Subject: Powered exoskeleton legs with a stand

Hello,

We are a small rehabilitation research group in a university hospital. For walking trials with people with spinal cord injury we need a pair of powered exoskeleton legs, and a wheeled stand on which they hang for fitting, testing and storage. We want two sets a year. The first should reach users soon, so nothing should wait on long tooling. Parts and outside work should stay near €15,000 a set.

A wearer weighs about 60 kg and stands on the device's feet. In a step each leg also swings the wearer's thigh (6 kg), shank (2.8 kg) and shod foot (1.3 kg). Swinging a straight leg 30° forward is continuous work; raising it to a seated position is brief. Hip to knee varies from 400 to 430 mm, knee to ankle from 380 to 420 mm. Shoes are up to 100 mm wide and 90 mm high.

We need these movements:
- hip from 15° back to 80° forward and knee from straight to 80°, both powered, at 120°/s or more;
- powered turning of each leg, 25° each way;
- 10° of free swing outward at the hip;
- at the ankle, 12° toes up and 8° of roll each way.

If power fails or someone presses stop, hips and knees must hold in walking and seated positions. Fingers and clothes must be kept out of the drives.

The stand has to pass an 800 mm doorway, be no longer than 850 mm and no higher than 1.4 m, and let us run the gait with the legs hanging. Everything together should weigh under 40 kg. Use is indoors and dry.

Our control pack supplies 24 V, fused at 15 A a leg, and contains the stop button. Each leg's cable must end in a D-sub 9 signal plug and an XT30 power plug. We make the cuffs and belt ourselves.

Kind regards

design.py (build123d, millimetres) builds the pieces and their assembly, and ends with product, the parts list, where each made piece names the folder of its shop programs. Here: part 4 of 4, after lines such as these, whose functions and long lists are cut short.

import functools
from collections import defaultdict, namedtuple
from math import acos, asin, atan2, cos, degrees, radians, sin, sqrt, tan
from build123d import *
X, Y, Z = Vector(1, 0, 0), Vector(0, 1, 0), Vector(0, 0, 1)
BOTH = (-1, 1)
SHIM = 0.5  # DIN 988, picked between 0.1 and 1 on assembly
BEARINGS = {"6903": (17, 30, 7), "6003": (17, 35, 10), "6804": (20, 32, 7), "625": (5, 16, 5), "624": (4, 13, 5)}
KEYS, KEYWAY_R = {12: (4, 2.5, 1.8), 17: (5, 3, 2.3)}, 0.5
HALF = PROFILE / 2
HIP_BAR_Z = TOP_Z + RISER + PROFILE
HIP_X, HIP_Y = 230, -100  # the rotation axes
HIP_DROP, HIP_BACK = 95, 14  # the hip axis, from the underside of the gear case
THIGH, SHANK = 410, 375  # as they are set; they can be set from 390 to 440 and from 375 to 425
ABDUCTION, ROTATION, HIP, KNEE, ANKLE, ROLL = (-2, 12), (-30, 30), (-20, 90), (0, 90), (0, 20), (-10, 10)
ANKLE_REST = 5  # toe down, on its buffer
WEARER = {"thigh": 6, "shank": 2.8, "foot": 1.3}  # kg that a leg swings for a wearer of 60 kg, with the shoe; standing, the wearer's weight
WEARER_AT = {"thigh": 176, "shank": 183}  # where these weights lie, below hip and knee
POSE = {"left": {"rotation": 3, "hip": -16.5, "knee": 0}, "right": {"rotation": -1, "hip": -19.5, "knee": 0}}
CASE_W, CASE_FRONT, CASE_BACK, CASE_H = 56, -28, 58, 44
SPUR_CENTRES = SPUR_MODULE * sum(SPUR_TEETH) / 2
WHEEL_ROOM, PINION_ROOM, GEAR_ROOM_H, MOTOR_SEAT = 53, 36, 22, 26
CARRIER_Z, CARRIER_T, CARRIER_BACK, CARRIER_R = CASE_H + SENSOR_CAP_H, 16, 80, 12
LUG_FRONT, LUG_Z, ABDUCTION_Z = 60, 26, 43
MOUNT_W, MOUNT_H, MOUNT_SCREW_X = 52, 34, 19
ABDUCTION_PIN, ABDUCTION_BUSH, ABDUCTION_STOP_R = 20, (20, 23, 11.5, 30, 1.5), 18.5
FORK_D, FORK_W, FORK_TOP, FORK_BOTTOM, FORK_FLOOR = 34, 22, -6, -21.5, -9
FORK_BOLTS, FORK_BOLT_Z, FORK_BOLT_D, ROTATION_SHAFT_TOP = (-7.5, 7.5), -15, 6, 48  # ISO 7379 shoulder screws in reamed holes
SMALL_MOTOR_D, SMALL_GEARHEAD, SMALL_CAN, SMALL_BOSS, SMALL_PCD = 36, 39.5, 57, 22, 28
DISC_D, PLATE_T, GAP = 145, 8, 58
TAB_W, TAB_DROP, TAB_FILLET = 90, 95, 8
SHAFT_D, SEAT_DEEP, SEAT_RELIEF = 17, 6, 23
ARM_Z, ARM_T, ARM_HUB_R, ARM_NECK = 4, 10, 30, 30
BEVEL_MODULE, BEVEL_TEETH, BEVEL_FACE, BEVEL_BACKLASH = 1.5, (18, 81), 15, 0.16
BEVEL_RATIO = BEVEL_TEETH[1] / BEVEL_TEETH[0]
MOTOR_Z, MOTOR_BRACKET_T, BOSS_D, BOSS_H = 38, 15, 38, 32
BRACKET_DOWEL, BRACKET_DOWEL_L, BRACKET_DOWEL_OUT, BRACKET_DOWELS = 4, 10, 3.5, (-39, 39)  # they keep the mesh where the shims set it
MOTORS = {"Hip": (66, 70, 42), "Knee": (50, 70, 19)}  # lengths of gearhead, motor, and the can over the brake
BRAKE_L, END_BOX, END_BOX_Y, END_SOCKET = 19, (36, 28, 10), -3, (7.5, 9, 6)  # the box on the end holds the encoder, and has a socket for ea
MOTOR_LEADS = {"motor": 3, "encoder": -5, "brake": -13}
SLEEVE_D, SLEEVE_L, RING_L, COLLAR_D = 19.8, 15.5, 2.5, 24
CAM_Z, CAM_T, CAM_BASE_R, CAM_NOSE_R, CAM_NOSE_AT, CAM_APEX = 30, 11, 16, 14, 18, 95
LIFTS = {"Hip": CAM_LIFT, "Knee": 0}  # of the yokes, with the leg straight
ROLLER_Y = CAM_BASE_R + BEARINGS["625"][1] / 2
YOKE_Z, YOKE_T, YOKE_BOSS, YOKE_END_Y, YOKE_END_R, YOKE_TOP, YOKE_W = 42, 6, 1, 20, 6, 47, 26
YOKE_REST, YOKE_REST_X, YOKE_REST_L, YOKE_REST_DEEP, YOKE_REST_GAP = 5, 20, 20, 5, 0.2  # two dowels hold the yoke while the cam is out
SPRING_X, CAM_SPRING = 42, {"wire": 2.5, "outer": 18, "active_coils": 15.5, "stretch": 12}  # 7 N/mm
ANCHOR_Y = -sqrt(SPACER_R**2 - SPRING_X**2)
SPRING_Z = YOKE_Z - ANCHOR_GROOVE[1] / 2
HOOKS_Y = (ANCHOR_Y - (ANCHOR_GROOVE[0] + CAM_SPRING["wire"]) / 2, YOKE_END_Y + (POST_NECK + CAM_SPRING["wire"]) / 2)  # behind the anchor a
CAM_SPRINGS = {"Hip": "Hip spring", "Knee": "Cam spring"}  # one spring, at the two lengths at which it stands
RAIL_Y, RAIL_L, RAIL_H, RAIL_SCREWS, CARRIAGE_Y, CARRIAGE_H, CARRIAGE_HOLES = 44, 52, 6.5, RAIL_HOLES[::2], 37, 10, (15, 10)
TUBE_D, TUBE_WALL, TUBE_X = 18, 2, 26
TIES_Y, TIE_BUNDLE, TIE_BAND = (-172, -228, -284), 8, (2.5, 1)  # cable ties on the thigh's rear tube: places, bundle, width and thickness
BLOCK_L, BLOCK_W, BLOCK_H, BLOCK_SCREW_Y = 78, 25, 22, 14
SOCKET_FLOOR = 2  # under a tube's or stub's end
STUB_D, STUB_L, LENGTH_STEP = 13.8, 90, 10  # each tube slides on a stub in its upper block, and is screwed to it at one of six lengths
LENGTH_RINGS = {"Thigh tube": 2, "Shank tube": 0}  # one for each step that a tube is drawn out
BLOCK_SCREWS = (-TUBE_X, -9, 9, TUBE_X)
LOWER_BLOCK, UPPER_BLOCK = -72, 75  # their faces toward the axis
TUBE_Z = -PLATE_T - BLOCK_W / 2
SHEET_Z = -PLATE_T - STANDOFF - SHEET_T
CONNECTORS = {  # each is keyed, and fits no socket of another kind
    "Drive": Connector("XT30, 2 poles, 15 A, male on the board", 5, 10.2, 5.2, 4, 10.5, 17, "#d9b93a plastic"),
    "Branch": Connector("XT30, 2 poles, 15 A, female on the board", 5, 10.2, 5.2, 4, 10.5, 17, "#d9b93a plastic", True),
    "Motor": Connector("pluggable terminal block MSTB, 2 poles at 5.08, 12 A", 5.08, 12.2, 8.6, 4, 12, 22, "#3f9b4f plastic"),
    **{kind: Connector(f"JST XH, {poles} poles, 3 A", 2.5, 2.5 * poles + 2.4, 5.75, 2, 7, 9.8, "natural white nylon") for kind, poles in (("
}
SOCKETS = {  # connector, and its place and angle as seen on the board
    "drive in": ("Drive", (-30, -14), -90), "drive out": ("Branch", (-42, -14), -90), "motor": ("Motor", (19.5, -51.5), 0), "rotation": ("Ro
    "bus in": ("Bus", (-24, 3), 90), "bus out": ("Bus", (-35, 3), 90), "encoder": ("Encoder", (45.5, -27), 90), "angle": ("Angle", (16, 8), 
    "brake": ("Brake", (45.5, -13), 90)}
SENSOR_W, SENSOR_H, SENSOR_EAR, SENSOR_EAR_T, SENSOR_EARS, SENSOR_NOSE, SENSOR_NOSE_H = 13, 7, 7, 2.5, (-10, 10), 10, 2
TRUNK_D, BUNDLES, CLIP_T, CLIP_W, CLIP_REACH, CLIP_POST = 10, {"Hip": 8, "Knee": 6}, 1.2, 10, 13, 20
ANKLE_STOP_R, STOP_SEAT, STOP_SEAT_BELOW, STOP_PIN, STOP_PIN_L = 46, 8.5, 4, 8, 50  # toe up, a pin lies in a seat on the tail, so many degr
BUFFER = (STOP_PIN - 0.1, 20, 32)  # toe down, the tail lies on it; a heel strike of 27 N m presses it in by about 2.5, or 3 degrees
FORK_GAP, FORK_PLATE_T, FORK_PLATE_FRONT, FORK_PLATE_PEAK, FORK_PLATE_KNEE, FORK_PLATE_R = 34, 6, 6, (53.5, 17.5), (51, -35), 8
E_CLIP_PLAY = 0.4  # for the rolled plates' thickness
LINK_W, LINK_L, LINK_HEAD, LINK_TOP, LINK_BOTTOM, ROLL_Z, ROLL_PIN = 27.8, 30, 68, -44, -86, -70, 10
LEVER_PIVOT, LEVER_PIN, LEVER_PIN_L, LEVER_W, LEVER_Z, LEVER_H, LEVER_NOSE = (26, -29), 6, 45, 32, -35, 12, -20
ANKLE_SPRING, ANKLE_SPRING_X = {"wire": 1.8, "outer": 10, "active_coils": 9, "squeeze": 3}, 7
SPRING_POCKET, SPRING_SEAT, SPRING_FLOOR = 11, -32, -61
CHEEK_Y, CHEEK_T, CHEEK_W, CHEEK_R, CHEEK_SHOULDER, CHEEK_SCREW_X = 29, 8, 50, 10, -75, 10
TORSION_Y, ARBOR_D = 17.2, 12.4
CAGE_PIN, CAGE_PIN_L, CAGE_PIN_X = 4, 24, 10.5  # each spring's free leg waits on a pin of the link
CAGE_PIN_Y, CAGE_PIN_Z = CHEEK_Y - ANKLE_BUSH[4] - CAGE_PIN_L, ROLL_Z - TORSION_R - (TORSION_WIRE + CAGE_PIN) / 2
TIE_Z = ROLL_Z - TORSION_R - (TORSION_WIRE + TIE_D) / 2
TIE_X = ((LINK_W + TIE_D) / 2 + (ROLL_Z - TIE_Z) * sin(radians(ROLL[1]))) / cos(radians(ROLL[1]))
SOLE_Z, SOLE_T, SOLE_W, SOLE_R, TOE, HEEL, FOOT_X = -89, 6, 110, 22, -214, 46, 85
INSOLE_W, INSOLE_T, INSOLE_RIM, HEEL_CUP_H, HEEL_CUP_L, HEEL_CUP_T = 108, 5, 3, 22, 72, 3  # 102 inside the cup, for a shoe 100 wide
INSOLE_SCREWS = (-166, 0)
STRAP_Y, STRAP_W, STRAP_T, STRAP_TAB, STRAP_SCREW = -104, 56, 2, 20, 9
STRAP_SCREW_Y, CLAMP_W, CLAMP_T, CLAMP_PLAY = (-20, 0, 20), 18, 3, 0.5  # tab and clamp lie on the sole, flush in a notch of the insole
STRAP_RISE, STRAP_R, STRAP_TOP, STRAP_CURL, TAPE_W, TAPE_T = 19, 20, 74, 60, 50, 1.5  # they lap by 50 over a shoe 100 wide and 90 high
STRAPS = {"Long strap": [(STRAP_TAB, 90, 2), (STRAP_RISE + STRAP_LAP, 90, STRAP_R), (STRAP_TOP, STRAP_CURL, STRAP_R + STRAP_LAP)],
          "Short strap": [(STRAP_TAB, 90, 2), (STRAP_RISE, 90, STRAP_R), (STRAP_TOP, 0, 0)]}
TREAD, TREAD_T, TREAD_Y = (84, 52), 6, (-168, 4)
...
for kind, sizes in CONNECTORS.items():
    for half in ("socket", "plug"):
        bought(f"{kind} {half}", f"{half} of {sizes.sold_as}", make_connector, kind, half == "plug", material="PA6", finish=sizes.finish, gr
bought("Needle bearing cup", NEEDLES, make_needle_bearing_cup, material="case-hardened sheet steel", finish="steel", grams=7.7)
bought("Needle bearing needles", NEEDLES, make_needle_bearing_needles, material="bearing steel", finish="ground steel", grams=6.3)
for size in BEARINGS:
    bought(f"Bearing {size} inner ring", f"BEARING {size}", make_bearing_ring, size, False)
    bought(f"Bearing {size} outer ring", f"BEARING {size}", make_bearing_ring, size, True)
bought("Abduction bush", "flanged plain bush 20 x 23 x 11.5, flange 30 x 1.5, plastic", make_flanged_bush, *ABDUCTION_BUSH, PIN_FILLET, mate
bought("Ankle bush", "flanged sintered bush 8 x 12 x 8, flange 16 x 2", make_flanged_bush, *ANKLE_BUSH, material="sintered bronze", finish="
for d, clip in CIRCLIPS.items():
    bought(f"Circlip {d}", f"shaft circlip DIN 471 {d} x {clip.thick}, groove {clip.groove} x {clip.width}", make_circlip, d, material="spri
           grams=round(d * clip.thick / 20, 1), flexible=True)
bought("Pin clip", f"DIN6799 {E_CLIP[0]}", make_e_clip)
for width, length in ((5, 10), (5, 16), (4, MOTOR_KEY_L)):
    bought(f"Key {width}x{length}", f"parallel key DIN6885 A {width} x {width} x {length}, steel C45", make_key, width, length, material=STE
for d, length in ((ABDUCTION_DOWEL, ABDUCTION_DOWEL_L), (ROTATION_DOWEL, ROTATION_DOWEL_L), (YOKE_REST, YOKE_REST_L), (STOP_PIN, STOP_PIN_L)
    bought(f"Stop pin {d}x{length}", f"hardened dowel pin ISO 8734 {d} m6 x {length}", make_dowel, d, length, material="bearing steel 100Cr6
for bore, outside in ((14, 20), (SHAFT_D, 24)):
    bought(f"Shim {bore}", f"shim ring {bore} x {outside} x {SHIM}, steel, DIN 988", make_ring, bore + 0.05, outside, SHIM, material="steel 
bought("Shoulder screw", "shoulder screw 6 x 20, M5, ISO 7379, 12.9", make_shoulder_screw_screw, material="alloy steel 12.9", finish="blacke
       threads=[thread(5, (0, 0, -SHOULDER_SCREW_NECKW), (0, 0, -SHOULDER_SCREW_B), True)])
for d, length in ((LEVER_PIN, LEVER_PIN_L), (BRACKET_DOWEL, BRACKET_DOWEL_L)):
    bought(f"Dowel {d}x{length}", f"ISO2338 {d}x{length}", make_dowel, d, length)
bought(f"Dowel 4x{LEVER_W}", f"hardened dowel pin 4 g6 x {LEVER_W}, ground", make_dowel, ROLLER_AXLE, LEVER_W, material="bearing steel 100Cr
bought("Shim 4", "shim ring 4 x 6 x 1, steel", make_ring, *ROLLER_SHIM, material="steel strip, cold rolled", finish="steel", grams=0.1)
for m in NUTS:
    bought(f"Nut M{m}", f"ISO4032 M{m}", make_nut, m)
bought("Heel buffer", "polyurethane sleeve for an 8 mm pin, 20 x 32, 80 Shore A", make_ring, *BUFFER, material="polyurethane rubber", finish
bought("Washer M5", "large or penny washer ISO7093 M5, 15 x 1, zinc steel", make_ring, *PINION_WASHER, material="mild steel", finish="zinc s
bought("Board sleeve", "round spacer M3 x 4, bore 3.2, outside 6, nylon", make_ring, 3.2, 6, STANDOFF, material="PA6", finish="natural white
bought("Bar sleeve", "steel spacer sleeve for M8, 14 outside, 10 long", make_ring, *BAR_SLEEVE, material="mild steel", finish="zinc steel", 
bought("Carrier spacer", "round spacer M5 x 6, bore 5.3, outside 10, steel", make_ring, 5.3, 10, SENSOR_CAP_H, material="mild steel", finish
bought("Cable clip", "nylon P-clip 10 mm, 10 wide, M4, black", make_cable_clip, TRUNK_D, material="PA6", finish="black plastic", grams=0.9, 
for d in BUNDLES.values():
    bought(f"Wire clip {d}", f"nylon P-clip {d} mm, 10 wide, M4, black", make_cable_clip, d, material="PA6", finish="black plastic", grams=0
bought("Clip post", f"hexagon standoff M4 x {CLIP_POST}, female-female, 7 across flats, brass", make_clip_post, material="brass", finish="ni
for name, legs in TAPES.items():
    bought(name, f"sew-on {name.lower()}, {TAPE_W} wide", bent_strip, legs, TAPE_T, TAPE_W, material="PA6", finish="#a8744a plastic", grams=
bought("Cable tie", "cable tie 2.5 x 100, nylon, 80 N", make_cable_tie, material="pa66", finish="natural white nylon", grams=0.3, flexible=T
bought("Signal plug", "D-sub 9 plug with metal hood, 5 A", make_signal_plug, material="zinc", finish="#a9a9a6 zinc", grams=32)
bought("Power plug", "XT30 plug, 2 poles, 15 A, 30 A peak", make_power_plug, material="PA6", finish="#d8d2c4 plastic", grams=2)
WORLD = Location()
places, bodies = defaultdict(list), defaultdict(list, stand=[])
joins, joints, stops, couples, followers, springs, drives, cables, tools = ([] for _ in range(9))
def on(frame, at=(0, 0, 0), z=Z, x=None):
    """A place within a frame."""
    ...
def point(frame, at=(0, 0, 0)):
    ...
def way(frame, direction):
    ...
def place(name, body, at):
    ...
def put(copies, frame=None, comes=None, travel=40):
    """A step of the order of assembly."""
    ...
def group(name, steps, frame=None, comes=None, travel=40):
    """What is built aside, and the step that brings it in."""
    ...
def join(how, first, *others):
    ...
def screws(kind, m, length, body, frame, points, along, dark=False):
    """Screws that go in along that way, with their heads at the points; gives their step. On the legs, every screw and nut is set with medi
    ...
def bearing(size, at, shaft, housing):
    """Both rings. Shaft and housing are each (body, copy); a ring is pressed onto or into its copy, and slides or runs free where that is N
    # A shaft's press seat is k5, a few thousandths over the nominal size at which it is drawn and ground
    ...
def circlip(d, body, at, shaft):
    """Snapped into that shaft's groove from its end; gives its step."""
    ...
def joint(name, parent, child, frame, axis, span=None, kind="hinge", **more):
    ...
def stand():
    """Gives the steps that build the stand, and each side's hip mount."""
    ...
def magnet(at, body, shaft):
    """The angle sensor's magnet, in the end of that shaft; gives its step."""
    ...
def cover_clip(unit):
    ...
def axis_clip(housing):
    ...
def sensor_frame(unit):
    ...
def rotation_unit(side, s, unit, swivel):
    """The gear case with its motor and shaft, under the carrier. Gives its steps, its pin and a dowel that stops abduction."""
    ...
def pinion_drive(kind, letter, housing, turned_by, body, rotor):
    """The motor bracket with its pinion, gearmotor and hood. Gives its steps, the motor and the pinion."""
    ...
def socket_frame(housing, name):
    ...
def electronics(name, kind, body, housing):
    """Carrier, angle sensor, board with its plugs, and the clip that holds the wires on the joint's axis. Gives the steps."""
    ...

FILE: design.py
def drive_joint(side, kind, hand, arm, housing, upper, lower):
    """A hip or knee. arm is the upper link's frame at the axis, housing the lower link's. Gives its steps."""
    name, letter = f"{side} {kind.lower()}", "A" if hand > 0 else "B"
    rotor, slider, roller = f"{name} pinion", f"{name} follower", f"{name} roller"
    pose, pitch, lift = POSE[side][kind.lower()], 360 / BEVEL_TEETH[0], LIFTS[kind]
    flat = lambda z: on(arm, Z * z, hand * Z, hand * X)  # flat pieces are turned over for the other hand
    at, lifted = lambda z: housing * Pos(0, 0, z), housing * Pos(0, lift, 0)
    drive, motor, pinion = pinion_drive(kind, letter, housing, (BEVEL_RATIO * hand * pose + pitch / 2) % pitch - pitch / 2, lower, rotor)

    shaft, arm_copy = place("Joint shaft", upper, arm), place(f"{kind} arm", upper, flat(ARM_Z + ARM_T / 2))
    cam, wheel = place("Hip cam" if kind == "Hip" else "Cam", upper, flat(CAM_Z + CAM_T / 2)), place("Bevel wheel", upper, on(arm, Z * MOTOR_Z, -Z, -X))
    keys = [place(f"Key 5x{length}", upper, on(arm, (0, SHAFT_D / 2 - KEYS[SHAFT_D][1], z), Y, Z)) for z, length in JOINT_KEYS]
    stack = lambda name, z, comes: put(place(name, upper, arm * Pos(0, 0, z)), arm, comes)  # the two shims set the backlash and take up the end play
    spindle = [put(shaft), magnet(on(arm, -Z * SEAT_DEEP, -Z), upper, shaft), put(keys, arm, Y, 10), put(wheel, arm, -Z), put(arm_copy, arm, -Z),
               screws("Cap screw", 5, 16, upper, arm, [(x, y, COLLAR_Z) for x, y in WHEEL_SCREWS], -Z),
               stack("Shim 17", ARM_Z - SHIM, -Z), stack("Shaft ring", ARM_Z - SHIM - RING_L, -Z), put(cam, arm, Z), stack("Shim 17", CAM_Z + CAM_T, Z), stack("Shaft sleeve", CAM_Z + CAM_T + SHIM, Z)]

    inner, outer = place(f"Inner plate {letter}", lower, housing), place(f"Outer plate {letter}", lower, at(GAP))
    inner_rings = bearing("6903", at(-SEAT_DEEP), (upper, None), (lower, inner))
    outer_rings = bearing("6903", at(GAP + SEAT_DEEP - BEARINGS["6903"][2]), (upper, None), (lower, outer))
    rests = [place(f"Stop pin {YOKE_REST}x{YOKE_REST_L}", lower, on(housing, (x, y, GAP + YOKE_REST_DEEP), -Z)) for x, y in YOKE_RESTS]
    join("press", outer, *rests)
    guide = [place("Guide rail", lower, on(housing, (0, RAIL_Y, GAP), -Z, -X)), place("Guide carriage", slider, on(lifted, (0, CARRIAGE_Y, GAP), -Z, -X))]
    yoke, roller_z = place("Yoke", slider, lifted * Pos(0, 0, YOKE_Z)), YOKE_Z - YOKE_BOSS - BEARINGS["625"][2]
    roller_rings = bearing("625", lifted * Pos(0, ROLLER_Y, roller_z), (slider, None), (roller, None))
    spacers = [place("Spring anchor" if y == ANCHOR_Y else "Spacer", lower, housing * Pos(x, y, 0)) for x, y in spacer_places(hand)]
    posts = [place("Spring post", slider, lifted * Pos(s * SPRING_X, YOKE_END_Y, YOKE_Z)) for s in BOTH]
    join("glue", yoke, *posts)
    coils = [place(CAM_SPRINGS[kind], lower, on(housing, (s * SPRING_X, HOOKS_Y[0], SPRING_Z), Y, X)) for s in BOTH]
    springs.extend({"copy": coil, "from": [lower, point(housing, (s * SPRING_X, HOOKS_Y[0], SPRING_Z))], "to": [slider, point(lifted, (s * SPRING_X, HOOKS_Y[1], SPRING_Z))]} for coil, s in zip(coils, BOTH))
    outside = GAP + PLATE_T
    # The hooked springs draw the yoke onto its two dowels. The shaft goes in with the cam's base circle toward the roller: a knee straight, a hip fully bent
    steps = [put(outer), put(outer_rings, housing, -Z, 15), put(rests, housing, -Z, 15), put(guide, housing, -Z, 20),
             screws("Countersunk screw", 4, 12, lower, housing, [(0, RAIL_Y + y, outside) for y in RAIL_SCREWS], -Z), *group(f"{name} yoke", [put(yoke), put(posts, housing, -Z, 10)], housing, -Z, 20),
             screws("Cap screw", 3, 6, slider, lifted, [(x, y, YOKE_Z + YOKE_SEAT) for x, y in YOKE_SCREWS], Z), put(roller_rings, housing, -Z, 20),
             screws("Cap screw", 5, 12, slider, lifted, [(0, ROLLER_Y, roller_z)], Z), put(spacers, housing, -Z, 20),
             screws("Countersunk screw", 4, 12, lower, housing, [(x, y, outside) for x, y in spacer_places(hand)], -Z), put(coils, housing, -Z, 70),
             *group(f"{name} drive", drive, housing, -Z, 80), screws("Countersunk screw", 5, 20, lower, housing, [(x, LINK_SCREW_Y, outside) for x in BRACKET_SCREWS], -Z),
             *group(f"{name} shaft", spindle, housing, -Z, 80), *group(f"{name} inner plate", [put(inner), put(inner_rings, housing, Z, 15)], housing, -Z, 20),
             screws("Countersunk screw", 4, 12, lower, housing, [(x, y, -PLATE_T) for x, y in spacer_places(hand)], Z), *electronics(name, kind, lower, housing)]

    travel = (-YOKE_REST_GAP - lift, YOKE_TRAVEL - lift)
    joint(name, upper, lower, housing, hand * Z, [a - pose for a in (HIP if kind == "Hip" else KNEE)])
    joint(rotor, lower, rotor, housing * Pos(0, -TAB_DROP, MOTOR_Z), hand * Y)
    joint(slider, lower, slider, lifted * Pos(0, CARRIAGE_Y, GAP - CARRIAGE_H), Y, travel, "slide")
    joint(roller, slider, roller, lifted * Pos(0, ROLLER_Y, roller_z), Z)
    couples.append({"follows": rotor, "drive": name, "ratio": BEVEL_RATIO, "between": [pinion, wheel]})
    followers.append({"joint": slider, "between": [roller_rings[1], cam], "toward": -1})
    stops.extend({"joint": slider, "at": end, "between": [yoke, stop]} for end, stop in zip(travel, (rests[0], spacers[2])))
    # 9 N m at 6 A and 115 rpm through 4.5:1, 95% efficient; the peak is at the board's limit of 12 A. The brake's 0.3 N m through 43:1 and 4.5:1 holds 58 N m
    drives.append({"joint": name, "by": motor, "rated": 38, "peak": 76, "speed": 150, "brake": True})
    return steps

def foot(side, s, link):
    """Sole, straps, cheeks, and the cross link between them. Gives the steps and the link."""
    cross, sole_body, name = f"{side} ankle link", f"{side} foot", f"{side} ankle roll"
    link_copy, pin = place("Ankle link", cross, link), place("Roll pin", cross, on(link, Z * ROLL_Z, Y))
    # The pins keep the two springs from working against each other: it takes a spring's whole preload, 1.6 N m, to roll the foot from the middle
    cage = {end: place(f"Stop pin {CAGE_PIN}x{CAGE_PIN_L}", cross, on(link, (-end * CAGE_PIN_X, end * CAGE_PIN_Y, CAGE_PIN_Z), end * Y)) for end in BOTH}
    join("press", link_copy, pin, *cage.values())
    rods = [place("Tie rod", sole_body, on(link, (a * TIE_X, 0, TIE_Z), Y)) for a in BOTH]
    steps = [put(link_copy), put(pin, link, Y, 90)]
    tip, _, _, heel = torsion_path()
    for end in BOTH:
        coil_at = on(link, (0, end * TORSION_Y, ROLL_Z), end * Y, -end * X)
        coil = place("Torsion spring", cross, coil_at)
        springs.append({"copy": coil, "from": [cross, point(coil_at, tip)], "to": [sole_body, point(coil_at, heel)]})
        steps += [put(cage[end], link, end * Y, 20), put(place("Spring arbor", cross, on(link, (0, end * LINK_L / 2, ROLL_Z), end * Y)), link, end * Y), put(coil, link, end * Y)]
    for end in BOTH:
        cheek = place("Foot cheek", sole_body, on(link, Y * (end * (CHEEK_Y + CHEEK_T / 2)), end * Y, -end * X))
        bush = place("Ankle bush", sole_body, on(link, (0, end * CHEEK_Y, ROLL_Z), -end * Y))
        join("press", cheek, bush)
        steps += group(f"{side} cheek {end:+}", [put(cheek), put(bush, link, -end * Y, 15)], link, end * Y, 25) + [put(rods, link, Y, 80)] * (end < 0)
        clip_at = on(link, (0, end * (CHEEK_Y + CHEEK_T + E_CLIP_PLAY + 0.05), ROLL_Z), end * Y, -Z)
        steps += [screws("Cap screw", 4, 16, sole_body, link, [(a * TIE_X, end * (CHEEK_Y + CHEEK_T), TIE_Z) for a in BOTH], -end * Y), put(place("Pin clip", cross, clip_at), clip_at, -X, 15)]
    under, middle = SOLE_Z - SOLE_T, link * Pos(-s * FOOT_X, 0, 0)
    sole = place("Sole", sole_body, on(link, Z * (SOLE_Z - SOLE_T / 2), s * Z, s * X))
    steps += [put(sole, link, -Z, 20), screws("Button screw", 4, 16, sole_body, link, [(x, y, under) for x, y in CHEEK_SCREWS], Z)]
    for strap, tape, face, a in (("Short strap", "Hook tape", STRAP_T + TAPE_T, -s), ("Long strap", "Loop tape", 0, s)):
        strap_at = on(middle, (a * (SOLE_W / 2 - STRAP_TAB), STRAP_Y, SOLE_Z), Z, a * X)
        (tab, _, corner), (rise, _, r), _ = STRAPS[strap]
        layers = [place(strap, sole_body, strap_at), place(tape, sole_body, on(strap_at, (tab + corner - r, 0, STRAP_T + corner + rise + r + face), -Z, -X))]
        join("sew", *layers)
        steps += [*group(f"{side} {strap.lower()}", [put(layers[0]), put(layers[1], link, -Y, 60)], link, -Y, 160), put(place("Strap clamp", sole_body, strap_at * Pos(STRAP_SCREW, 0, STRAP_T)), link, Z, 10),
                  screws("Countersunk screw", 3, 10, sole_body, strap_at, [(STRAP_SCREW, y, STRAP_T + CLAMP_T) for y in STRAP_SCREW_Y], -Z)]
    steps += [put(place("Insole", sole_body, middle * Pos(0, 0, SOLE_Z))) | {"path": [way(link, Z * (INSOLE_T + 1)), way(link, Y * (HEEL - STRAP_Y + 2 * STRAP_W))]},
              screws("Countersunk screw", 4, 10, sole_body, middle, [(0, y, SOLE_Z + INSOLE_T) for y in INSOLE_SCREWS], -Z, dark=True)]
    treads = [place("Tread", sole_body, middle * Pos(0, y, under - TREAD_T)) for y in TREAD_Y]
    join("glue", sole, *treads)
    joint(name, cross, sole_body, link * Pos(0, 0, ROLL_Z), s * Y, ROLL)
    stops.extend({"joint": name, "at": a, "between": [link_copy, rods[a * s > 0]]} for a in ROLL)
    tools.append({"on": sole, "at": point(middle, (0, (TOE + HEEL) / 2, SOLE_Z)), "payload_kg": WEARER["foot"]})
    return steps + [put(treads, link, -Z, 10)], link_copy


def ankle(side, s, fork, tubes):
    """The foot with its spring lever, and the plates that hinge it to the block on the shank's tubes. Gives its steps."""
    shank, cross, arm, roller, name = f"{side} shank", f"{side} ankle link", f"{side} ankle lever", f"{side} ankle roller", f"{side} ankle"
    link, outside = fork * Rot(ANKLE_REST, 0, 0), FORK_GAP / 2 + FORK_PLATE_T
    foot_steps, link_copy = foot(side, s, link)
    across = lambda frame, y, z, x: on(frame, (x, y, z), X, Y)
    block, cam, pin = place("Ankle block", shank, fork), place("Ankle cam", shank, fork), place("Flexion pin", shank, across(fork, 0, 0, 0))
    join("glue", block, *tubes)
    join("press", block, pin)
    shank_end = [put(block), put(pin, fork, X, 50), put(cam, fork, -Z, 10), screws("Countersunk screw", 3, 10, shank, fork, [h.at for h in ANKLE_CAM_HOLES], Z),
                 put(tubes, fork, Z, 40), screws("Countersunk screw", 5, 30, shank, fork, ANKLE_BOLTS, -X, dark=True)]
    dowels = {a: [place(f"Dowel {BRACKET_DOWEL}x{BRACKET_DOWEL_L}", cross, on(link, (a * (FORK_GAP / 2 - FORK_DOWEL_DEEP), y, z), a * X)) for y, z in FORK_DOWELS] for a in BOTH}
    join("press", link_copy, *sum(dowels.values(), []))
    lever, axle = place("Ankle lever", arm, link), place(f"Dowel 4x{LEVER_W}", arm, across(link, *ANKLE_ROLLER, -LEVER_W / 2))
    join("press", lever, axle)
    rings = bearing("624", across(link, *ANKLE_ROLLER, -BEARINGS["624"][2] / 2), (arm, None), (roller, None))
    shims = [place("Shim 4", arm, on(link, (a * BEARINGS["624"][2] / 2, *ANKLE_ROLLER), a * X)) for a in BOTH]
    pivot = place(f"Dowel {LEVER_PIN}x{LEVER_PIN_L}", cross, across(link, *LEVER_PIVOT, -LEVER_PIN_L / 2))
    coils = [place("Ankle spring", cross, link * Pos(a * ANKLE_SPRING_X, 0, SPRING_FLOOR)) for a in BOTH]
    springs.extend({"copy": coil, "from": [cross, point(link, (a * ANKLE_SPRING_X, 0, SPRING_FLOOR))], "to": [arm, point(link, (a * ANKLE_SPRING_X, 0, SPRING_SEAT))]} for coil, a in zip(coils, BOTH))
    stop_pins = [place(f"Stop pin {STOP_PIN}x{STOP_PIN_L}", cross, across(link, y, z, -STOP_PIN_L / 2)) for y, z in STOP_PINS]
    buffer = place("Heel buffer", cross, across(fork, ANKLE_STOP_R, BUFFER_Z, -BUFFER[2] / 2))
    join("press", stop_pins[1], buffer)
    steps = [*foot_steps[:1], *[put(pair, link, a * X, 15) for a, pair in dowels.items()], *foot_steps[1:], put(coils, link, Z, 40),
             *group(f"{side} lever", [put(lever), *[put(layer, link, -Y, 20) for layer in (shims[0], rings, shims[1])], put([axle], link, X, 40), put(pivot, link, X, 50)], link, Z, 20),
             *group(f"{side} ankle block", shank_end, link, Z, 30)]
    for a in (s, -s):  # the outer plate brings the two stop pins and the buffer with it
        plate, bush = place("Ankle plate", cross, across(link, 0, 0, a * (outside - FORK_PLATE_T / 2))), place("Ankle bush", cross, on(link, X * (a * FORK_GAP / 2), -a * X))
        join("press", plate, bush, pivot, *stop_pins)
        built = [put(plate), put(bush, link, -a * X, 15)] + [put(stop_pins, link, -a * X, 20), put(buffer, link, -a * X, STOP_PIN_L)] * (a == s)
        clip_at = on(fork, X * (a * (outside + E_CLIP_PLAY + 0.05)), a * X, Y)
        steps += [*group(f"{side} ankle plate {a:+}", built, link, a * X, STOP_PIN_L if a == s else 12), screws("Cap screw", 5, 16, cross, link, [(a * outside, y, z) for y, z in FORK_SCREWS], -a * X),
                  put(place("Pin clip", shank, clip_at), clip_at, -X, 15)]
    joint(name, shank, cross, fork, -X, ANKLE)
    joint(arm, cross, arm, link * Pos(0, *LEVER_PIVOT), X, (0, 9))
    joint(roller, arm, roller, link * Pos(0, *ANKLE_ROLLER), X)
    followers.append({"joint": arm, "between": [rings[1], cam], "toward": -1})
    stops.extend({"joint": name, "at": a, "between": [stop, block]} for a, stop in zip(ANKLE, (buffer, stop_pins[0])))
    return steps


def leg(side, s, mount):
    """Gives the steps that build one leg and hang it on its mount."""
    pose, hip_unit, hanger, thigh, shank = POSE[side], f"{side} hip unit", f"{side} hanger", f"{side} thigh", f"{side} shank"
    pivot = Pos(s * HIP_X, HIP_Y, HIP_BAR_Z - HALF - MOUNT_H / 2) * Rot(0, -s * ABDUCTION[0], 0)
    unit = pivot * Pos(0, 0, -ABDUCTION_Z)
    swivel = unit * Rot(0, 0, s * pose["rotation"])
    hip_arm = on(swivel, (-s * (ARM_Z + ARM_T / 2), HIP_BACK, -HIP_DROP), s * X, s * Y)
    hip = hip_arm * Rot(0, 0, -s * pose["hip"])
    knee_arm = hip * Pos(0, -THIGH, 0)
    knee = knee_arm * Rot(0, 0, s * pose["knee"])
    fork = on(knee, (0, -SHANK, TUBE_Z), Y, s * Z)

    joint(f"{side} hip abduction", "stand", hip_unit, pivot * Pos(0, -HIP_Y, 0), -s * Y, (0, ABDUCTION[1] - ABDUCTION[0]))
    unit_steps, pin, dowel = rotation_unit(side, s, unit, swivel)
    stops.extend({"joint": f"{side} hip abduction", "at": a - ABDUCTION[0], "between": [dowel, mount]} for a in ABDUCTION)
    hip_steps, knee_steps = drive_joint(side, "Hip", -s, hip_arm, hip, hanger, thigh), drive_joint(side, "Knee", s, knee_arm, knee, thigh, shank)

    block = lambda body, frame, y, toward: place("Link block", body, on(frame, (0, y, TUBE_Z), toward, X))
    down = lambda frame, y: [on(frame, (a * TUBE_X, y, TUBE_Z), -Y, X) for a in BOTH]
    bolts = lambda body, frame, y: screws("Cap screw", 5, 45, body, frame, [(x, y, -PLATE_T - BLOCK_W) for x in BLOCK_SCREWS], Z)

    def telescope(name, body, frame):
        """A link's two tubes, and the steps that put its upper block with the stubs into them and set the length."""
        top, stubs = block(body, frame, LOWER_BLOCK, -Y), [place("Link stub", body, at) for at in down(frame, LOWER_BLOCK - SOCKET_FLOOR)]
        join("glue", top, *stubs)
        rings = [put([place("Length ring", body, at) for at in down(frame, LOWER_BLOCK - BLOCK_H - k * LENGTH_STEP)], frame, -Y, STUB_L + 5) for k in range(LENGTH_RINGS[name])]
        heads = [(a * TUBE_X, TUBE_TOPS[name] - h.at.Z, TUBE_Z + h.at.Y) for a in BOTH for h in STUB_SCREW_HOLES]
        return ([place(name, body, at) for at in down(frame, TUBE_TOPS[name])],
                [*group(f"{body} top", [put(top), put(stubs, frame, -Y, 30), *rings], frame, Y, STUB_L + 5), screws("Button screw", 4, 12, body, frame, heads, Z)])

    (shank_tubes, shank_top), (thigh_tubes, thigh_top) = telescope("Shank tube", shank, knee), telescope("Thigh tube", thigh, hip)
    join("glue", knee_block := block(thigh, knee_arm, UPPER_BLOCK, Y), *thigh_tubes)
    # The cuffs that take the wearer's thigh and shank are not drawn
    for limb, pair, frame in (("thigh", thigh_tubes, hip), ("shank", shank_tubes, knee)):
        tools.append({"on": pair[0], "at": point(frame, (0, -WEARER_AT[limb], TUBE_Z)), "payload_kg": WEARER[limb]})
    shank_steps = [*ankle(side, s, fork, shank_tubes), *shank_top]
    thigh_steps = [put(knee_block), put(thigh_tubes, hip, Y, 30), *thigh_top]
    steps = [*group(f"{side} knee", knee_steps), *group(f"{side} shank", shank_steps, knee, -Z, 40), bolts(shank, knee, LINK_SCREW_Y),
             put(place("Packer", thigh, knee_arm * Pos(0, UPPER_BLOCK, -PLATE_T)), knee_arm, Y, 40), *group(f"{side} thigh", thigh_steps, hip, -Z, 40), bolts(thigh, knee_arm, UPPER_BLOCK + BLOCK_SCREW_Y),
             *group(f"{side} hip", hip_steps, hip, Z, 60), bolts(thigh, hip, LINK_SCREW_Y)]
    return [*group(f"{side} rotation unit", unit_steps, WORLD, -Y, 60), circlip(ABDUCTION_PIN, hip_unit, on(unit, (0, CARRIER_BACK + PIN_CLIP, ABDUCTION_Z), Y), pin),
            {"group": f"{side} leg", "steps": steps}, put(f"@{side} leg") | {"path": [way(swivel, Y * 36), way(swivel, X * s * 250)]},
            put([place("Shoulder screw", hanger, on(swivel, (s * (FORK_W / 2 - SHOULDER_SCREW_L), y, FORK_BOLT_Z), s * X)) for y in FORK_BOLTS], swivel, s * X, 40),
            put([place("Nut M5", hanger, on(swivel, (-s * FORK_W / 2, y, FORK_BOLT_Z), -s * X, Y)) for y in FORK_BOLTS], swivel, -s * X, 15), *wiring(side, s, unit, swivel, hip, knee, thigh_tubes)]


# ================================================================ wiring

POWER, SENSE, SIGNAL = ("black", "red"), ("red", "white", "black"), ("white",)
LANES = {  # where each lead lies in a clip: across, up, and the step from wire to wire
    "Hip": {"drive": (0, 1.8, X * 3.1), "bus": (1.9, -1.2, X), "motor": (-0.7, -1.5, Z * 1.7), "sensor": (-2.4, -1.2, Z * 1.2)},
    "Knee": {"drive": (0, 0.9, X * 2.7), "bus": (0, -1.5, X)},
}
TRUNKS = {  # in the rotation unit's frame, from the clip over the unit and down to the plugs
    "left": [(34, 9, 67), (20, -18, 83), (-8, -34, 81), (-36, -39, 60), (-56, -40, 10), (-64, -40, -84), (-66, -40, -170), (-58, -40, -300)],
    "right": [(-33, 42, 68), (-12, 63, 84), (18, 69, 87), (45, 57, 60), (64, 33, -4), (81, 6, -103), (87, -5, -173)],
}


def lead(d, colours, first, *stations):
    """Wires side by side. A station is (body, frame, point); at the ends and in clips, its heading and the step from wire to wire follow."""
    stations = [first, *stations]
    places = [Vector(point(frame, at)) for _, frame, at, *_ in stations]
    through = []
    for k, (body, frame, _, *end) in enumerate(stations):
        if end:
            heading, step = (Vector(way(frame, v)) for v in end)
        else:
            heading = ((places[k] - places[k - 1]).normalized() + (places[k + 1] - places[k]).normalized()).normalized()
            step = (step - heading * step.dot(heading)).normalized() * (d + 0.2)
        through.append((body, places[k], heading.normalized(), step))
    for k, colour in enumerate(colours):
        shift = k - (len(colours) - 1) / 2
        cables.append({"d": d, "finish": f"{colour} rubber", "through": [[body, point(WORLD, at + step * shift), way(WORLD, heading)] for body, at, heading, step in through]})


def socket(body, housing, name, leaving=False, shift=0):
    """A lead's end in its plug, so many poles from the middle."""
    sizes = CONNECTORS[SOCKETS[name][0]]
    return body, socket_frame(housing, name), (shift * sizes.pitch, 0, sizes.mated), Z if leaving else -Z, X * sizes.pitch


def sensor_end(body, frame):
    return body, frame, (0, SENSOR_W / 2, 0.7 - SENSOR_H), Y, X * 1.4


def gripped(body, frame, kind, lane, toward=1, across=1):
    """A lead's two stations in a clip."""
    x, z, step = LANES[kind][lane]
    return [(body, frame, (across * x, end * toward * CLIP_W / 2, CLIP_T + BUNDLES[kind] / 2 + z), toward * Y, step) for end in BOTH]


def arrival(kind, lane, body, housing):
    """A lead that has crossed the joint: through the clip on its axis, and in an arch to its plug."""
    arch, name, shift = {"drive": ([(4, -23, -48), (21, -24, -54), (29, -19, -49)], "drive in", 0), "bus": ([(6, -16, -42), (19, -16, -49), (27, -3, -46)], "bus in", 0),
                         "motor": ([(-7, -19, -40), (-20, -20, -42)], "rotation", -2), "sensor": ([(-10, -12, -41), (-27, -11, -44), (-34, -14, -38)], "rotation", 1.5)}[lane]
    return [*gripped(body, axis_clip(housing), kind, lane), *[(body, housing, at) for at in arch], socket(body, housing, name, shift=shift)]


def joint_wiring(kind, body, housing):
    """The leads of motor, encoder and brake run up between the motor and the tubes; the angle sensor's come out of the board's window."""
    rear, here = -TAB_DROP - sum(MOTORS[kind]) - END_SOCKET[2] / 2, lambda *at: (body, housing, at)
    mouth = MOTOR_Z - END_BOX_Y - END_BOX[1] / 2 - END_SOCKET[1]
    for name, d, colours, x, arch in (("motor", 2.6, POWER, -2, [(-10, -78, -54), (-18, -59, -55)]), ("encoder", 3, SIGNAL, -9, [(-25, -78, -46), (-41, -52, -45), (-45, -34, -43)]),
                                      ("brake", 1.2, POWER, -13.5, [(-31, -80, -46), (-48, -54, -48), (-48, -24, -48)])):
        lead(d, colours, (body, housing, (MOTOR_LEADS[name], rear, mouth), -Z, X * (d + 1)), here(x, rear + 18, 1), here(x, -165, -2), here(x, -132, -20), here(x, -100, -44),
             *[here(*at) for at in arch], socket(body, housing, name))
    lead(1.2, SENSE, sensor_end(body, housing * Pos(0, 0, SHEET_Z)), here(-4, 14, -24), here(-8, 18, -36), here(-13, 13, -38), socket(body, housing, "angle"))


def wiring(side, s, unit, swivel, hip, knee, tubes):
    """One leg's harness. Gives the steps for the two plugs on its trunk cable and the ties on its thigh."""
    fixed, thigh, shank = f"{side} hip unit", f"{side} thigh", f"{side} shank"
    case, hanger = lambda x, y, z: (fixed, unit, (s * x, y, z)), lambda x, y, z: (f"{side} hanger", swivel, (s * x, y, z))
    upper = lambda *at: (thigh, hip, at)
    clip = Vector(s * (CASE_W / 2 + CLIP_T + TRUNK_D / 2), CLIP_SCREW[0] + CLIP_REACH, CLIP_SCREW[1])
    *arch, end = map(Vector, TRUNKS[side])
    lead(TRUNK_D, ("#2b2d30",), (fixed, unit, clip - Z * 10, Z, X), (fixed, unit, clip + Z * 8, Z, X), *[(fixed, unit, at) for at in arch], (fixed, unit, end, -Z, X))
    small = end + (Vector(2, -23, -48) if s > 0 else Vector(14, -16, 4))
    lead(2.6, POWER, (fixed, unit, end + Vector(0, -4, 40), Vector(0, -0.3, -1), X * 2.8), (fixed, unit, small, -Z, X * 5))
    plugs = [place("Signal plug", fixed, unit * Pos(end) * Rot(0, 0, 20)), place("Power plug", fixed, unit * Pos(small))]

    # All that crosses the hip is clipped under the gear case and again on the hip's axis. The loop between is about 145 long, for a span of 110 at most
    top = MOTOR_SEAT + SMALL_GEARHEAD + SMALL_CAN + 5
    for lane, d, colours, spread, sources in (
            ("drive", 3, POWER, 0, [(fixed, unit, clip + Vector(0, 1.5, -10), -Z, Y * 3.2), case(33, 30, -1), case(22, 35, -13)]),
            ("bus", 3, SIGNAL, 5, [(fixed, unit, clip + Vector(0, -3, -10), -Z, X), case(33, 24, -3), case(21, 33, -10)]),
            ("motor", 1.6, POWER, -5, [(fixed, unit, (0, SPUR_CENTRES, top), Y, X * 24), case(0, 53, top - 2), case(0, 59, top - 22), case(8, 60, 76), case(29, 59, 68), case(33, 52, 40), case(33, 43, -3), case(20, 38, -10)]),
            ("sensor", 1.2, SENSE, -9, [sensor_end(fixed, sensor_frame(unit)), case(0, -16, 61.5), case(0, WIRE_HOLE_Y, 54), case(3, -22.5, 47), case(15, -26, 47), case(27, -25, 47), case(32, -12, 34),
                                        case(32, 14, 4), case(26, 28, -9)])):
        loop = [case(-26, 39 + s * spread / 2, -12), *[hanger(x, y + s * spread, z) for x, y, z in ((-50, 50, -24), (-68, 46, -48), (-63, 26, -66))]]
        lead(d, colours, *sources, *gripped(fixed, cover_clip(unit), "Hip", lane, -s, s), *loop, *arrival("Hip", lane, thigh, hip))
    beside = Vector(-s, 0, 1).normalized()
    ties = [place("Cable tie", thigh, on(hip, (s * TUBE_X, y, TUBE_Z), Y, beside)) for y in TIES_Y]
    join("tie", tubes[s > 0], *ties)
    # Down the thigh with a bight that lets it be drawn out, tied to its rear tube, out between the tubes, and in a loop to the clip on the knee's axis
    for lane, d, colours, a, leaves in (("drive", 2.6, POWER, 1, [(42, -24, -52), (38, -56, -49), (24, -92, -45), (12, -124, -30)]),
                                        ("bus", 3, SIGNAL, -1, [(41, 2, -44), (53, -12, -45), (50, -44, -43), (18, -80, -52), (5, -104, -45), (5, -126, -29)])):
        apart = Vector(1, 0, s) * a
        tied = [upper(*(Vector(s * TUBE_X, y, TUBE_Z) + beside * TIE_REACH + apart * 1.1)) for y in TIES_Y]
        bight = [upper(8 + 4 * s + 2.5 * a, -133, -12), *[upper(s * x, y, z + 2.5 * a) for x, y, z in ((22, -128, 0), (42, -134, 0), (40, -151, 0), (21, -159, -4))]]
        loop = [upper(s * x + 2.5 * a, y, z) for x, y, z in ((9, -301, -20), (-4, -314, -44), (-21, -344, -58), (-19, -380, -51))]
        lead(d, colours, socket(thigh, hip, f"{lane} out", True), *[upper(*at) for at in leaves], *bight, *tied, *loop, *arrival("Knee", lane, shank, knee))
    joint_wiring("Hip", thigh, hip)
    joint_wiring("Knee", shank, knee)
    return [*[put(plug, WORLD, -Z, 20) for plug in plugs], put(ties) | {"in_place": "tied"}]


def lay_out():
    order, mounts = stand()
    return order + leg("left", 1, mounts["left"]) + leg("right", -1, mounts["right"])


def stride(front, swinging, seconds, turn=0):
    """A moment of the gait: the hip and knee angles of the front leg and of the other one."""
    move = {}
    for side, (hip, knee) in zip((front, "right" if front == "left" else "left"), swinging):
        move |= {f"{side} hip": hip - POSE[side]["hip"], f"{side} knee": knee - POSE[side]["knee"], f"{side} hip rotation": turn - POSE[side]["rotation"]}
    return {"move": move, "seconds": seconds}

def copies(name):
    piece = shapes[name]()
    return [at * piece for at in places[name]]


if __name__ == "__main__":
    order = lay_out()
    assembly = Compound(children=[
        *copies("Side rail"),  # Side rail
        *copies("End rail"),  # End rail
        *copies("Middle rail"),  # Middle rail
        *copies("Post"),  # Post
        *copies("Top bar"),  # Top bar
        *copies("Riser"),  # Riser
        *copies("Hip bar"),  # Hip bar
        *copies("Brace"),  # Brace
        *copies("Castor plate"),  # Castor plate
        *copies("Name card"),  # Name card
        *copies("Hip mount"),  # Hip mount
        *copies("Abduction pin"),  # Abduction pin
        *copies("Hip carrier"),  # Hip carrier
        *copies("Sensor lid"),  # Sensor lid
        *copies("Gear case"),  # Gear case
        *copies("Case cover"),  # Case cover
        *copies("Sensor cap"),  # Sensor cap
        *copies("Rotation shaft"),  # Rotation shaft
        *copies("Spur wheel"),  # Spur wheel
        *copies("Spur pinion"),  # Spur pinion
        *copies("Inner plate A"),  # Inner plate A
        *copies("Outer plate A"),  # Outer plate A
        *copies("Inner plate B"),  # Inner plate B
        *copies("Outer plate B"),  # Outer plate B
        *copies("Spacer"),  # Spacer
        *copies("Spring anchor"),  # Spring anchor
        *copies("Motor bracket"),  # Motor bracket
        *copies("Gear hood A"),  # Gear hood A
        *copies("Gear hood B"),  # Gear hood B
        *copies("Pinion shaft"),  # Pinion shaft
        *copies("Joint shaft"),  # Joint shaft
        *copies("Shaft sleeve"),  # Shaft sleeve
        *copies("Shaft ring"),  # Shaft ring
        *copies("Hip arm"),  # Hip arm
        *copies("Knee arm"),  # Knee arm
        *copies("Packer"),  # Packer
        *copies("Cam"),  # Cam
        *copies("Hip cam"),  # Hip cam
        *copies("Yoke"),  # Yoke
        *copies("Spring post"),  # Spring post
        *copies("Hip spring"),  # Hip spring
        *copies("Cam spring"),  # Cam spring
        *copies("Link block"),  # Link block
        *copies("Link stub"),  # Link stub
        *copies("Length ring"),  # Length ring
        *copies("Thigh tube"),  # Thigh tube
        *copies("Shank tube"),  # Shank tube
        *copies("Board carrier"),  # Board carrier
        *copies("Joint board"),  # Joint board
        *copies("Ankle block"),  # Ankle block
        *copies("Ankle plate"),  # Ankle plate
        *copies("Ankle link"),  # Ankle link
        *copies("Ankle cam"),  # Ankle cam
        *copies("Ankle lever"),  # Ankle lever
        *copies("Ankle spring"),  # Ankle spring
        *copies("Flexion pin"),  # Flexion pin
        *copies("Roll pin"),  # Roll pin
        *copies("Spring arbor"),  # Spring arbor
        *copies("Torsion spring"),  # Torsion spring
        *copies("Foot cheek"),  # Foot cheek
        *copies("Tie rod"),  # Tie rod
        *copies("Sole"),  # Sole
        *copies("Insole"),  # Insole
        *copies("Long strap"),  # Long strap
        *copies("Short strap"),  # Short strap
        *copies("Strap clamp"),  # Strap clamp
        *copies("Tread"),  # Tread
        *copies("Hammer nut"),  # Hammer nut
        *copies("Angle bracket"),  # Angle bracket
        *copies("End cap"),  # End cap
        *copies("Pivot foot"),  # Pivot foot
        *copies("Pivot head"),  # Pivot head
        *copies("Brace anchor"),  # Brace anchor
        *copies("Castor head"),  # Castor head
        *copies("Castor fork"),  # Castor fork
        *copies("Castor wheel"),  # Castor wheel
        *copies("Castor tyre"),  # Castor tyre
        *copies("Hip motor"),  # Hip motor
        *copies("Hip motor shaft"),  # Hip motor shaft
        *copies("Knee motor"),  # Knee motor
        *copies("Knee motor shaft"),  # Knee motor shaft
        *copies("Motor band"),  # Motor band
        *copies("Rotation motor"),  # Rotation motor
        *copies("Rotation gearhead"),  # Rotation gearhead
        *copies("Rotation motor shaft"),  # Rotation motor shaft
        *copies("Bevel wheel"),  # Bevel wheel
        *copies("Bevel pinion"),  # Bevel pinion
        *copies("Guide rail"),  # Guide rail
        *copies("Guide carriage"),  # Guide carriage
        *copies("Angle sensor"),  # Angle sensor
        *copies("Sensor magnet"),  # Sensor magnet
        *copies("Drive socket"),  # Drive socket
        *copies("Drive plug"),  # Drive plug
        *copies("Branch socket"),  # Branch socket
        *copies("Branch plug"),  # Branch plug
        *copies("Motor socket"),  # Motor socket
        *copies("Motor plug"),  # Motor plug
        *copies("Brake socket"),  # Brake socket
        *copies("Brake plug"),  # Brake plug
        *copies("Angle socket"),  # Angle socket
        *copies("Angle plug"),  # Angle plug
        *copies("Encoder socket"),  # Encoder socket
        *copies("Encoder plug"),  # Encoder plug
        *copies("Bus socket"),  # Bus socket
        *copies("Bus plug"),  # Bus plug
        *copies("Rotation socket"),  # Rotation socket
        *copies("Rotation plug"),  # Rotation plug
        *copies("Needle bearing cup"),  # Needle bearing cup
        *copies("Needle bearing needles"),  # Needle bearing needles
        *copies("Bearing 6903 inner ring"),  # Bearing 6903 inner ring
        *copies("Bearing 6903 outer ring"),  # Bearing 6903 outer ring
        *copies("Bearing 6003 inner ring"),  # Bearing 6003 inner ring
        *copies("Bearing 6003 outer ring"),  # Bearing 6003 outer ring
        *copies("Bearing 6804 inner ring"),  # Bearing 6804 inner ring
        *copies("Bearing 6804 outer ring"),  # Bearing 6804 outer ring
        *copies("Bearing 625 inner ring"),  # Bearing 625 inner ring
        *copies("Bearing 625 outer ring"),  # Bearing 625 outer ring
        *copies("Bearing 624 inner ring"),  # Bearing 624 inner ring
        *copies("Bearing 624 outer ring"),  # Bearing 624 outer ring
        *copies("Abduction bush"),  # Abduction bush
        *copies("Ankle bush"),  # Ankle bush
        *copies("Circlip 17"),  # Circlip 17
        *copies("Circlip 20"),  # Circlip 20
        *copies("Pin clip"),  # Pin clip
        *copies("Key 5x10"),  # Key 5x10
        *copies("Key 5x16"),  # Key 5x16
        *copies("Key 4x16"),  # Key 4x16
        *copies("Stop pin 6x24"),  # Stop pin 6x24
        *copies("Stop pin 6x20"),  # Stop pin 6x20
        *copies("Stop pin 5x20"),  # Stop pin 5x20
        *copies("Stop pin 8x50"),  # Stop pin 8x50
        *copies("Stop pin 4x24"),  # Stop pin 4x24
        *copies("Shim 4"),  # Shim 4
        *copies("Shim 14"),  # Shim 14
        *copies("Shim 17"),  # Shim 17
        *copies("Shoulder screw"),  # Shoulder screw
        *copies("Dowel 6x45"),  # Dowel 6x45
        *copies("Dowel 4x32"),  # Dowel 4x32
        *copies("Dowel 4x10"),  # Dowel 4x10
        *copies("Nut M3"),  # Nut M3
        *copies("Nut M5"),  # Nut M5
        *copies("Nut M8"),  # Nut M8
        *copies("Nut M10"),  # Nut M10
        *copies("Heel buffer"),  # Heel buffer
        *copies("Washer M5"),  # Washer M5
        *copies("Board sleeve"),  # Board sleeve
        *copies("Bar sleeve"),  # Bar sleeve
        *copies("Carrier spacer"),  # Carrier spacer
        *copies("Cable clip"),  # Cable clip
        *copies("Wire clip 8"),  # Wire clip 8
        *copies("Wire clip 6"),  # Wire clip 6
        *copies("Clip post"),  # Clip post
        *copies("Loop tape"),  # Loop tape
        *copies("Hook tape"),  # Hook tape
        *copies("Cable tie"),  # Cable tie
        *copies("Signal plug"),  # Signal plug
        *copies("Power plug"),  # Power plug
        *copies("Button screw M6x10"),  # Button screw M6x10
        *copies("Button screw M6x12"),  # Button screw M6x12
        *copies("Button screw M8x35"),  # Button screw M8x35
        *copies("Cap screw M6x12"),  # Cap screw M6x12
        *copies("Cap screw M8x20"),  # Cap screw M8x20
        *copies("Button screw M8x40"),  # Button screw M8x40
        *copies("Cap screw M6x40"),  # Cap screw M6x40
        *copies("Cap screw M8x45"),  # Cap screw M8x45
        *copies("Cap screw M3x10"),  # Cap screw M3x10
        *copies("Set screw M5x6"),  # Set screw M5x6
        *copies("Countersunk screw M4x12"),  # Countersunk screw M4x12
        *copies("Cap screw M8x60"),  # Cap screw M8x60
        *copies("Cap screw M5x25"),  # Cap screw M5x25
        *copies("Cap screw M5x30"),  # Cap screw M5x30
        *copies("Countersunk screw M3x14"),  # Countersunk screw M3x14
        *copies("Button screw M4x8"),  # Button screw M4x8
        *copies("Cap screw M5x20"),  # Cap screw M5x20
        *copies("Button screw M5x10"),  # Button screw M5x10
        *copies("Cap screw M3x8"),  # Cap screw M3x8
        *copies("Cap screw M5x16"),  # Cap screw M5x16
        *copies("Cap screw M3x6"),  # Cap screw M3x6
        *copies("Cap screw M5x12"),  # Cap screw M5x12
        *copies("Countersunk screw M5x20"),  # Countersunk screw M5x20
        *copies("Cap screw M3x16"),  # Cap screw M3x16
        *copies("Cap screw M4x16"),  # Cap screw M4x16
        *copies("Button screw M4x12"),  # Button screw M4x12
        *copies("Button screw M4x16"),  # Button screw M4x16
        *copies("Countersunk screw M4x10"),  # Countersunk screw M4x10
        *copies("Countersunk screw M3x10"),  # Countersunk screw M3x10
        *copies("Countersunk screw M5x30"),  # Countersunk screw M5x30
        *copies("Cap screw M5x45"),  # Cap screw M5x45
    ])
    product = {
        "name": "BART LAB LL-EXO II lower-limb exoskeleton on its stand",
        "yearly": 2,
        "pieces": pieces, "bodies": bodies, "joins": joins, "joints": joints, "stops": stops, "couples": couples, "followers": followers, "springs": springs,
        "drives": drives, "tools": tools, "order": order,
        # The battery (24 V, 300 Wh), the fuses (15 A a leg, 2 A for logic), the stop button with its contactor and the computer are in a control pack of their own; a leg's cables end at its two plugs.
        # Drive rail: 24 V, 13 A rated and 26 A for a second or two. Power plug, trunk cable (2 x 2.5 mm2), "drive in" of the hip board, its "drive out", 2 x 1.5 mm2 to "drive in" of the knee board.
        # Each board has its own 12 A fuse and measures the rail. What the motors generate goes back to the battery; a suppressor diode only clips the spike when the contactor opens.
        # Logic rail: 24 V, 0.2 A, not cut by the stop button. With the RS-485 pair and the run line (24 V, 0.5 A a leg): signal plug, trunk cable, "bus in" of the hip board, its "bus out", 5 cores to "bus in" of the knee board.
        # Hip and knee brake: applied by its springs, and released by 0.2 A from the run line through a transistor on its own board, "brake", 2 x 0.25 mm2. It holds 58 N m at the joint and slips at about 68.
        # The controller also sets it, and rests the motor, in any pose that is held at more than the rated torque.
        # Stop: the button drops the contactor and the run line, which feeds each board's relay and brake; these also drop if the battery, the controller or a board's fuse fails. The brakes then hold hips and knees,
        # and each relay takes its motor off the bridge and closes it through 22 ohm: 1.1 A or 7 N m from full speed, so that a stop stays under the peak torque. The rotation axes are upright, and need no brake.
        # 5 V rail: 0.5 A from each board's converter, for its controller, transceiver, encoder and angle sensors. 12 V rail: 20 mA from a regulator on the drive rail, for the gate drivers.
        # Hip and knee motor: 6 A rated, from a bridge of four 60 V MOSFETs with two IR2104 drivers (0.5 us dead time) on its own board, "motor", 2 x 1.5 mm2. A shunt and two comparators
        # hold it to 12 A whatever the controller does; the controller allows 6 A on average, and no more at any time while the legs hang on the stand. Its encoder: "encoder", 4 cores, to the interrupt pins.
        # Rotation motor: 1 A rated, held to 1.6 A by the DRV8871 of the hip board, "rotation", 2 x 0.5 mm2. The knee boards are the same, and leave that socket and the two "out" sockets empty.
        # Angle sensors: hip and knee at "angle" of their own board, hip rotation at "rotation" of the hip board; 3 wires each, to analogue inputs that are pulled down, so that a broken wire stops the drive.
        "cables": cables,
        "show": [stride("right", ((-12, 45), (POSE["left"]["hip"], 0)), 0.5), stride("right", ((25, 65), (0, 0)), 0.45), stride("right", ((30, 5), (-6, 2)), 0.65), stride("left", ((25, 55), (5, 0)), 0.6),
                 stride("left", ((30, 5), (-6, 2)), 0.55), stride("left", ((20, 10), (20, 10)), 0.4), stride("left", ((30, 15), (30, 15)), 0.6, turn=30), stride("left", ((88, 88), (88, 88)), 1.3),
                 stride("left", ((0, 0), (0, 0)), 1.2)],
        "spec": {"grams": 33500, "volts": 24},
    }
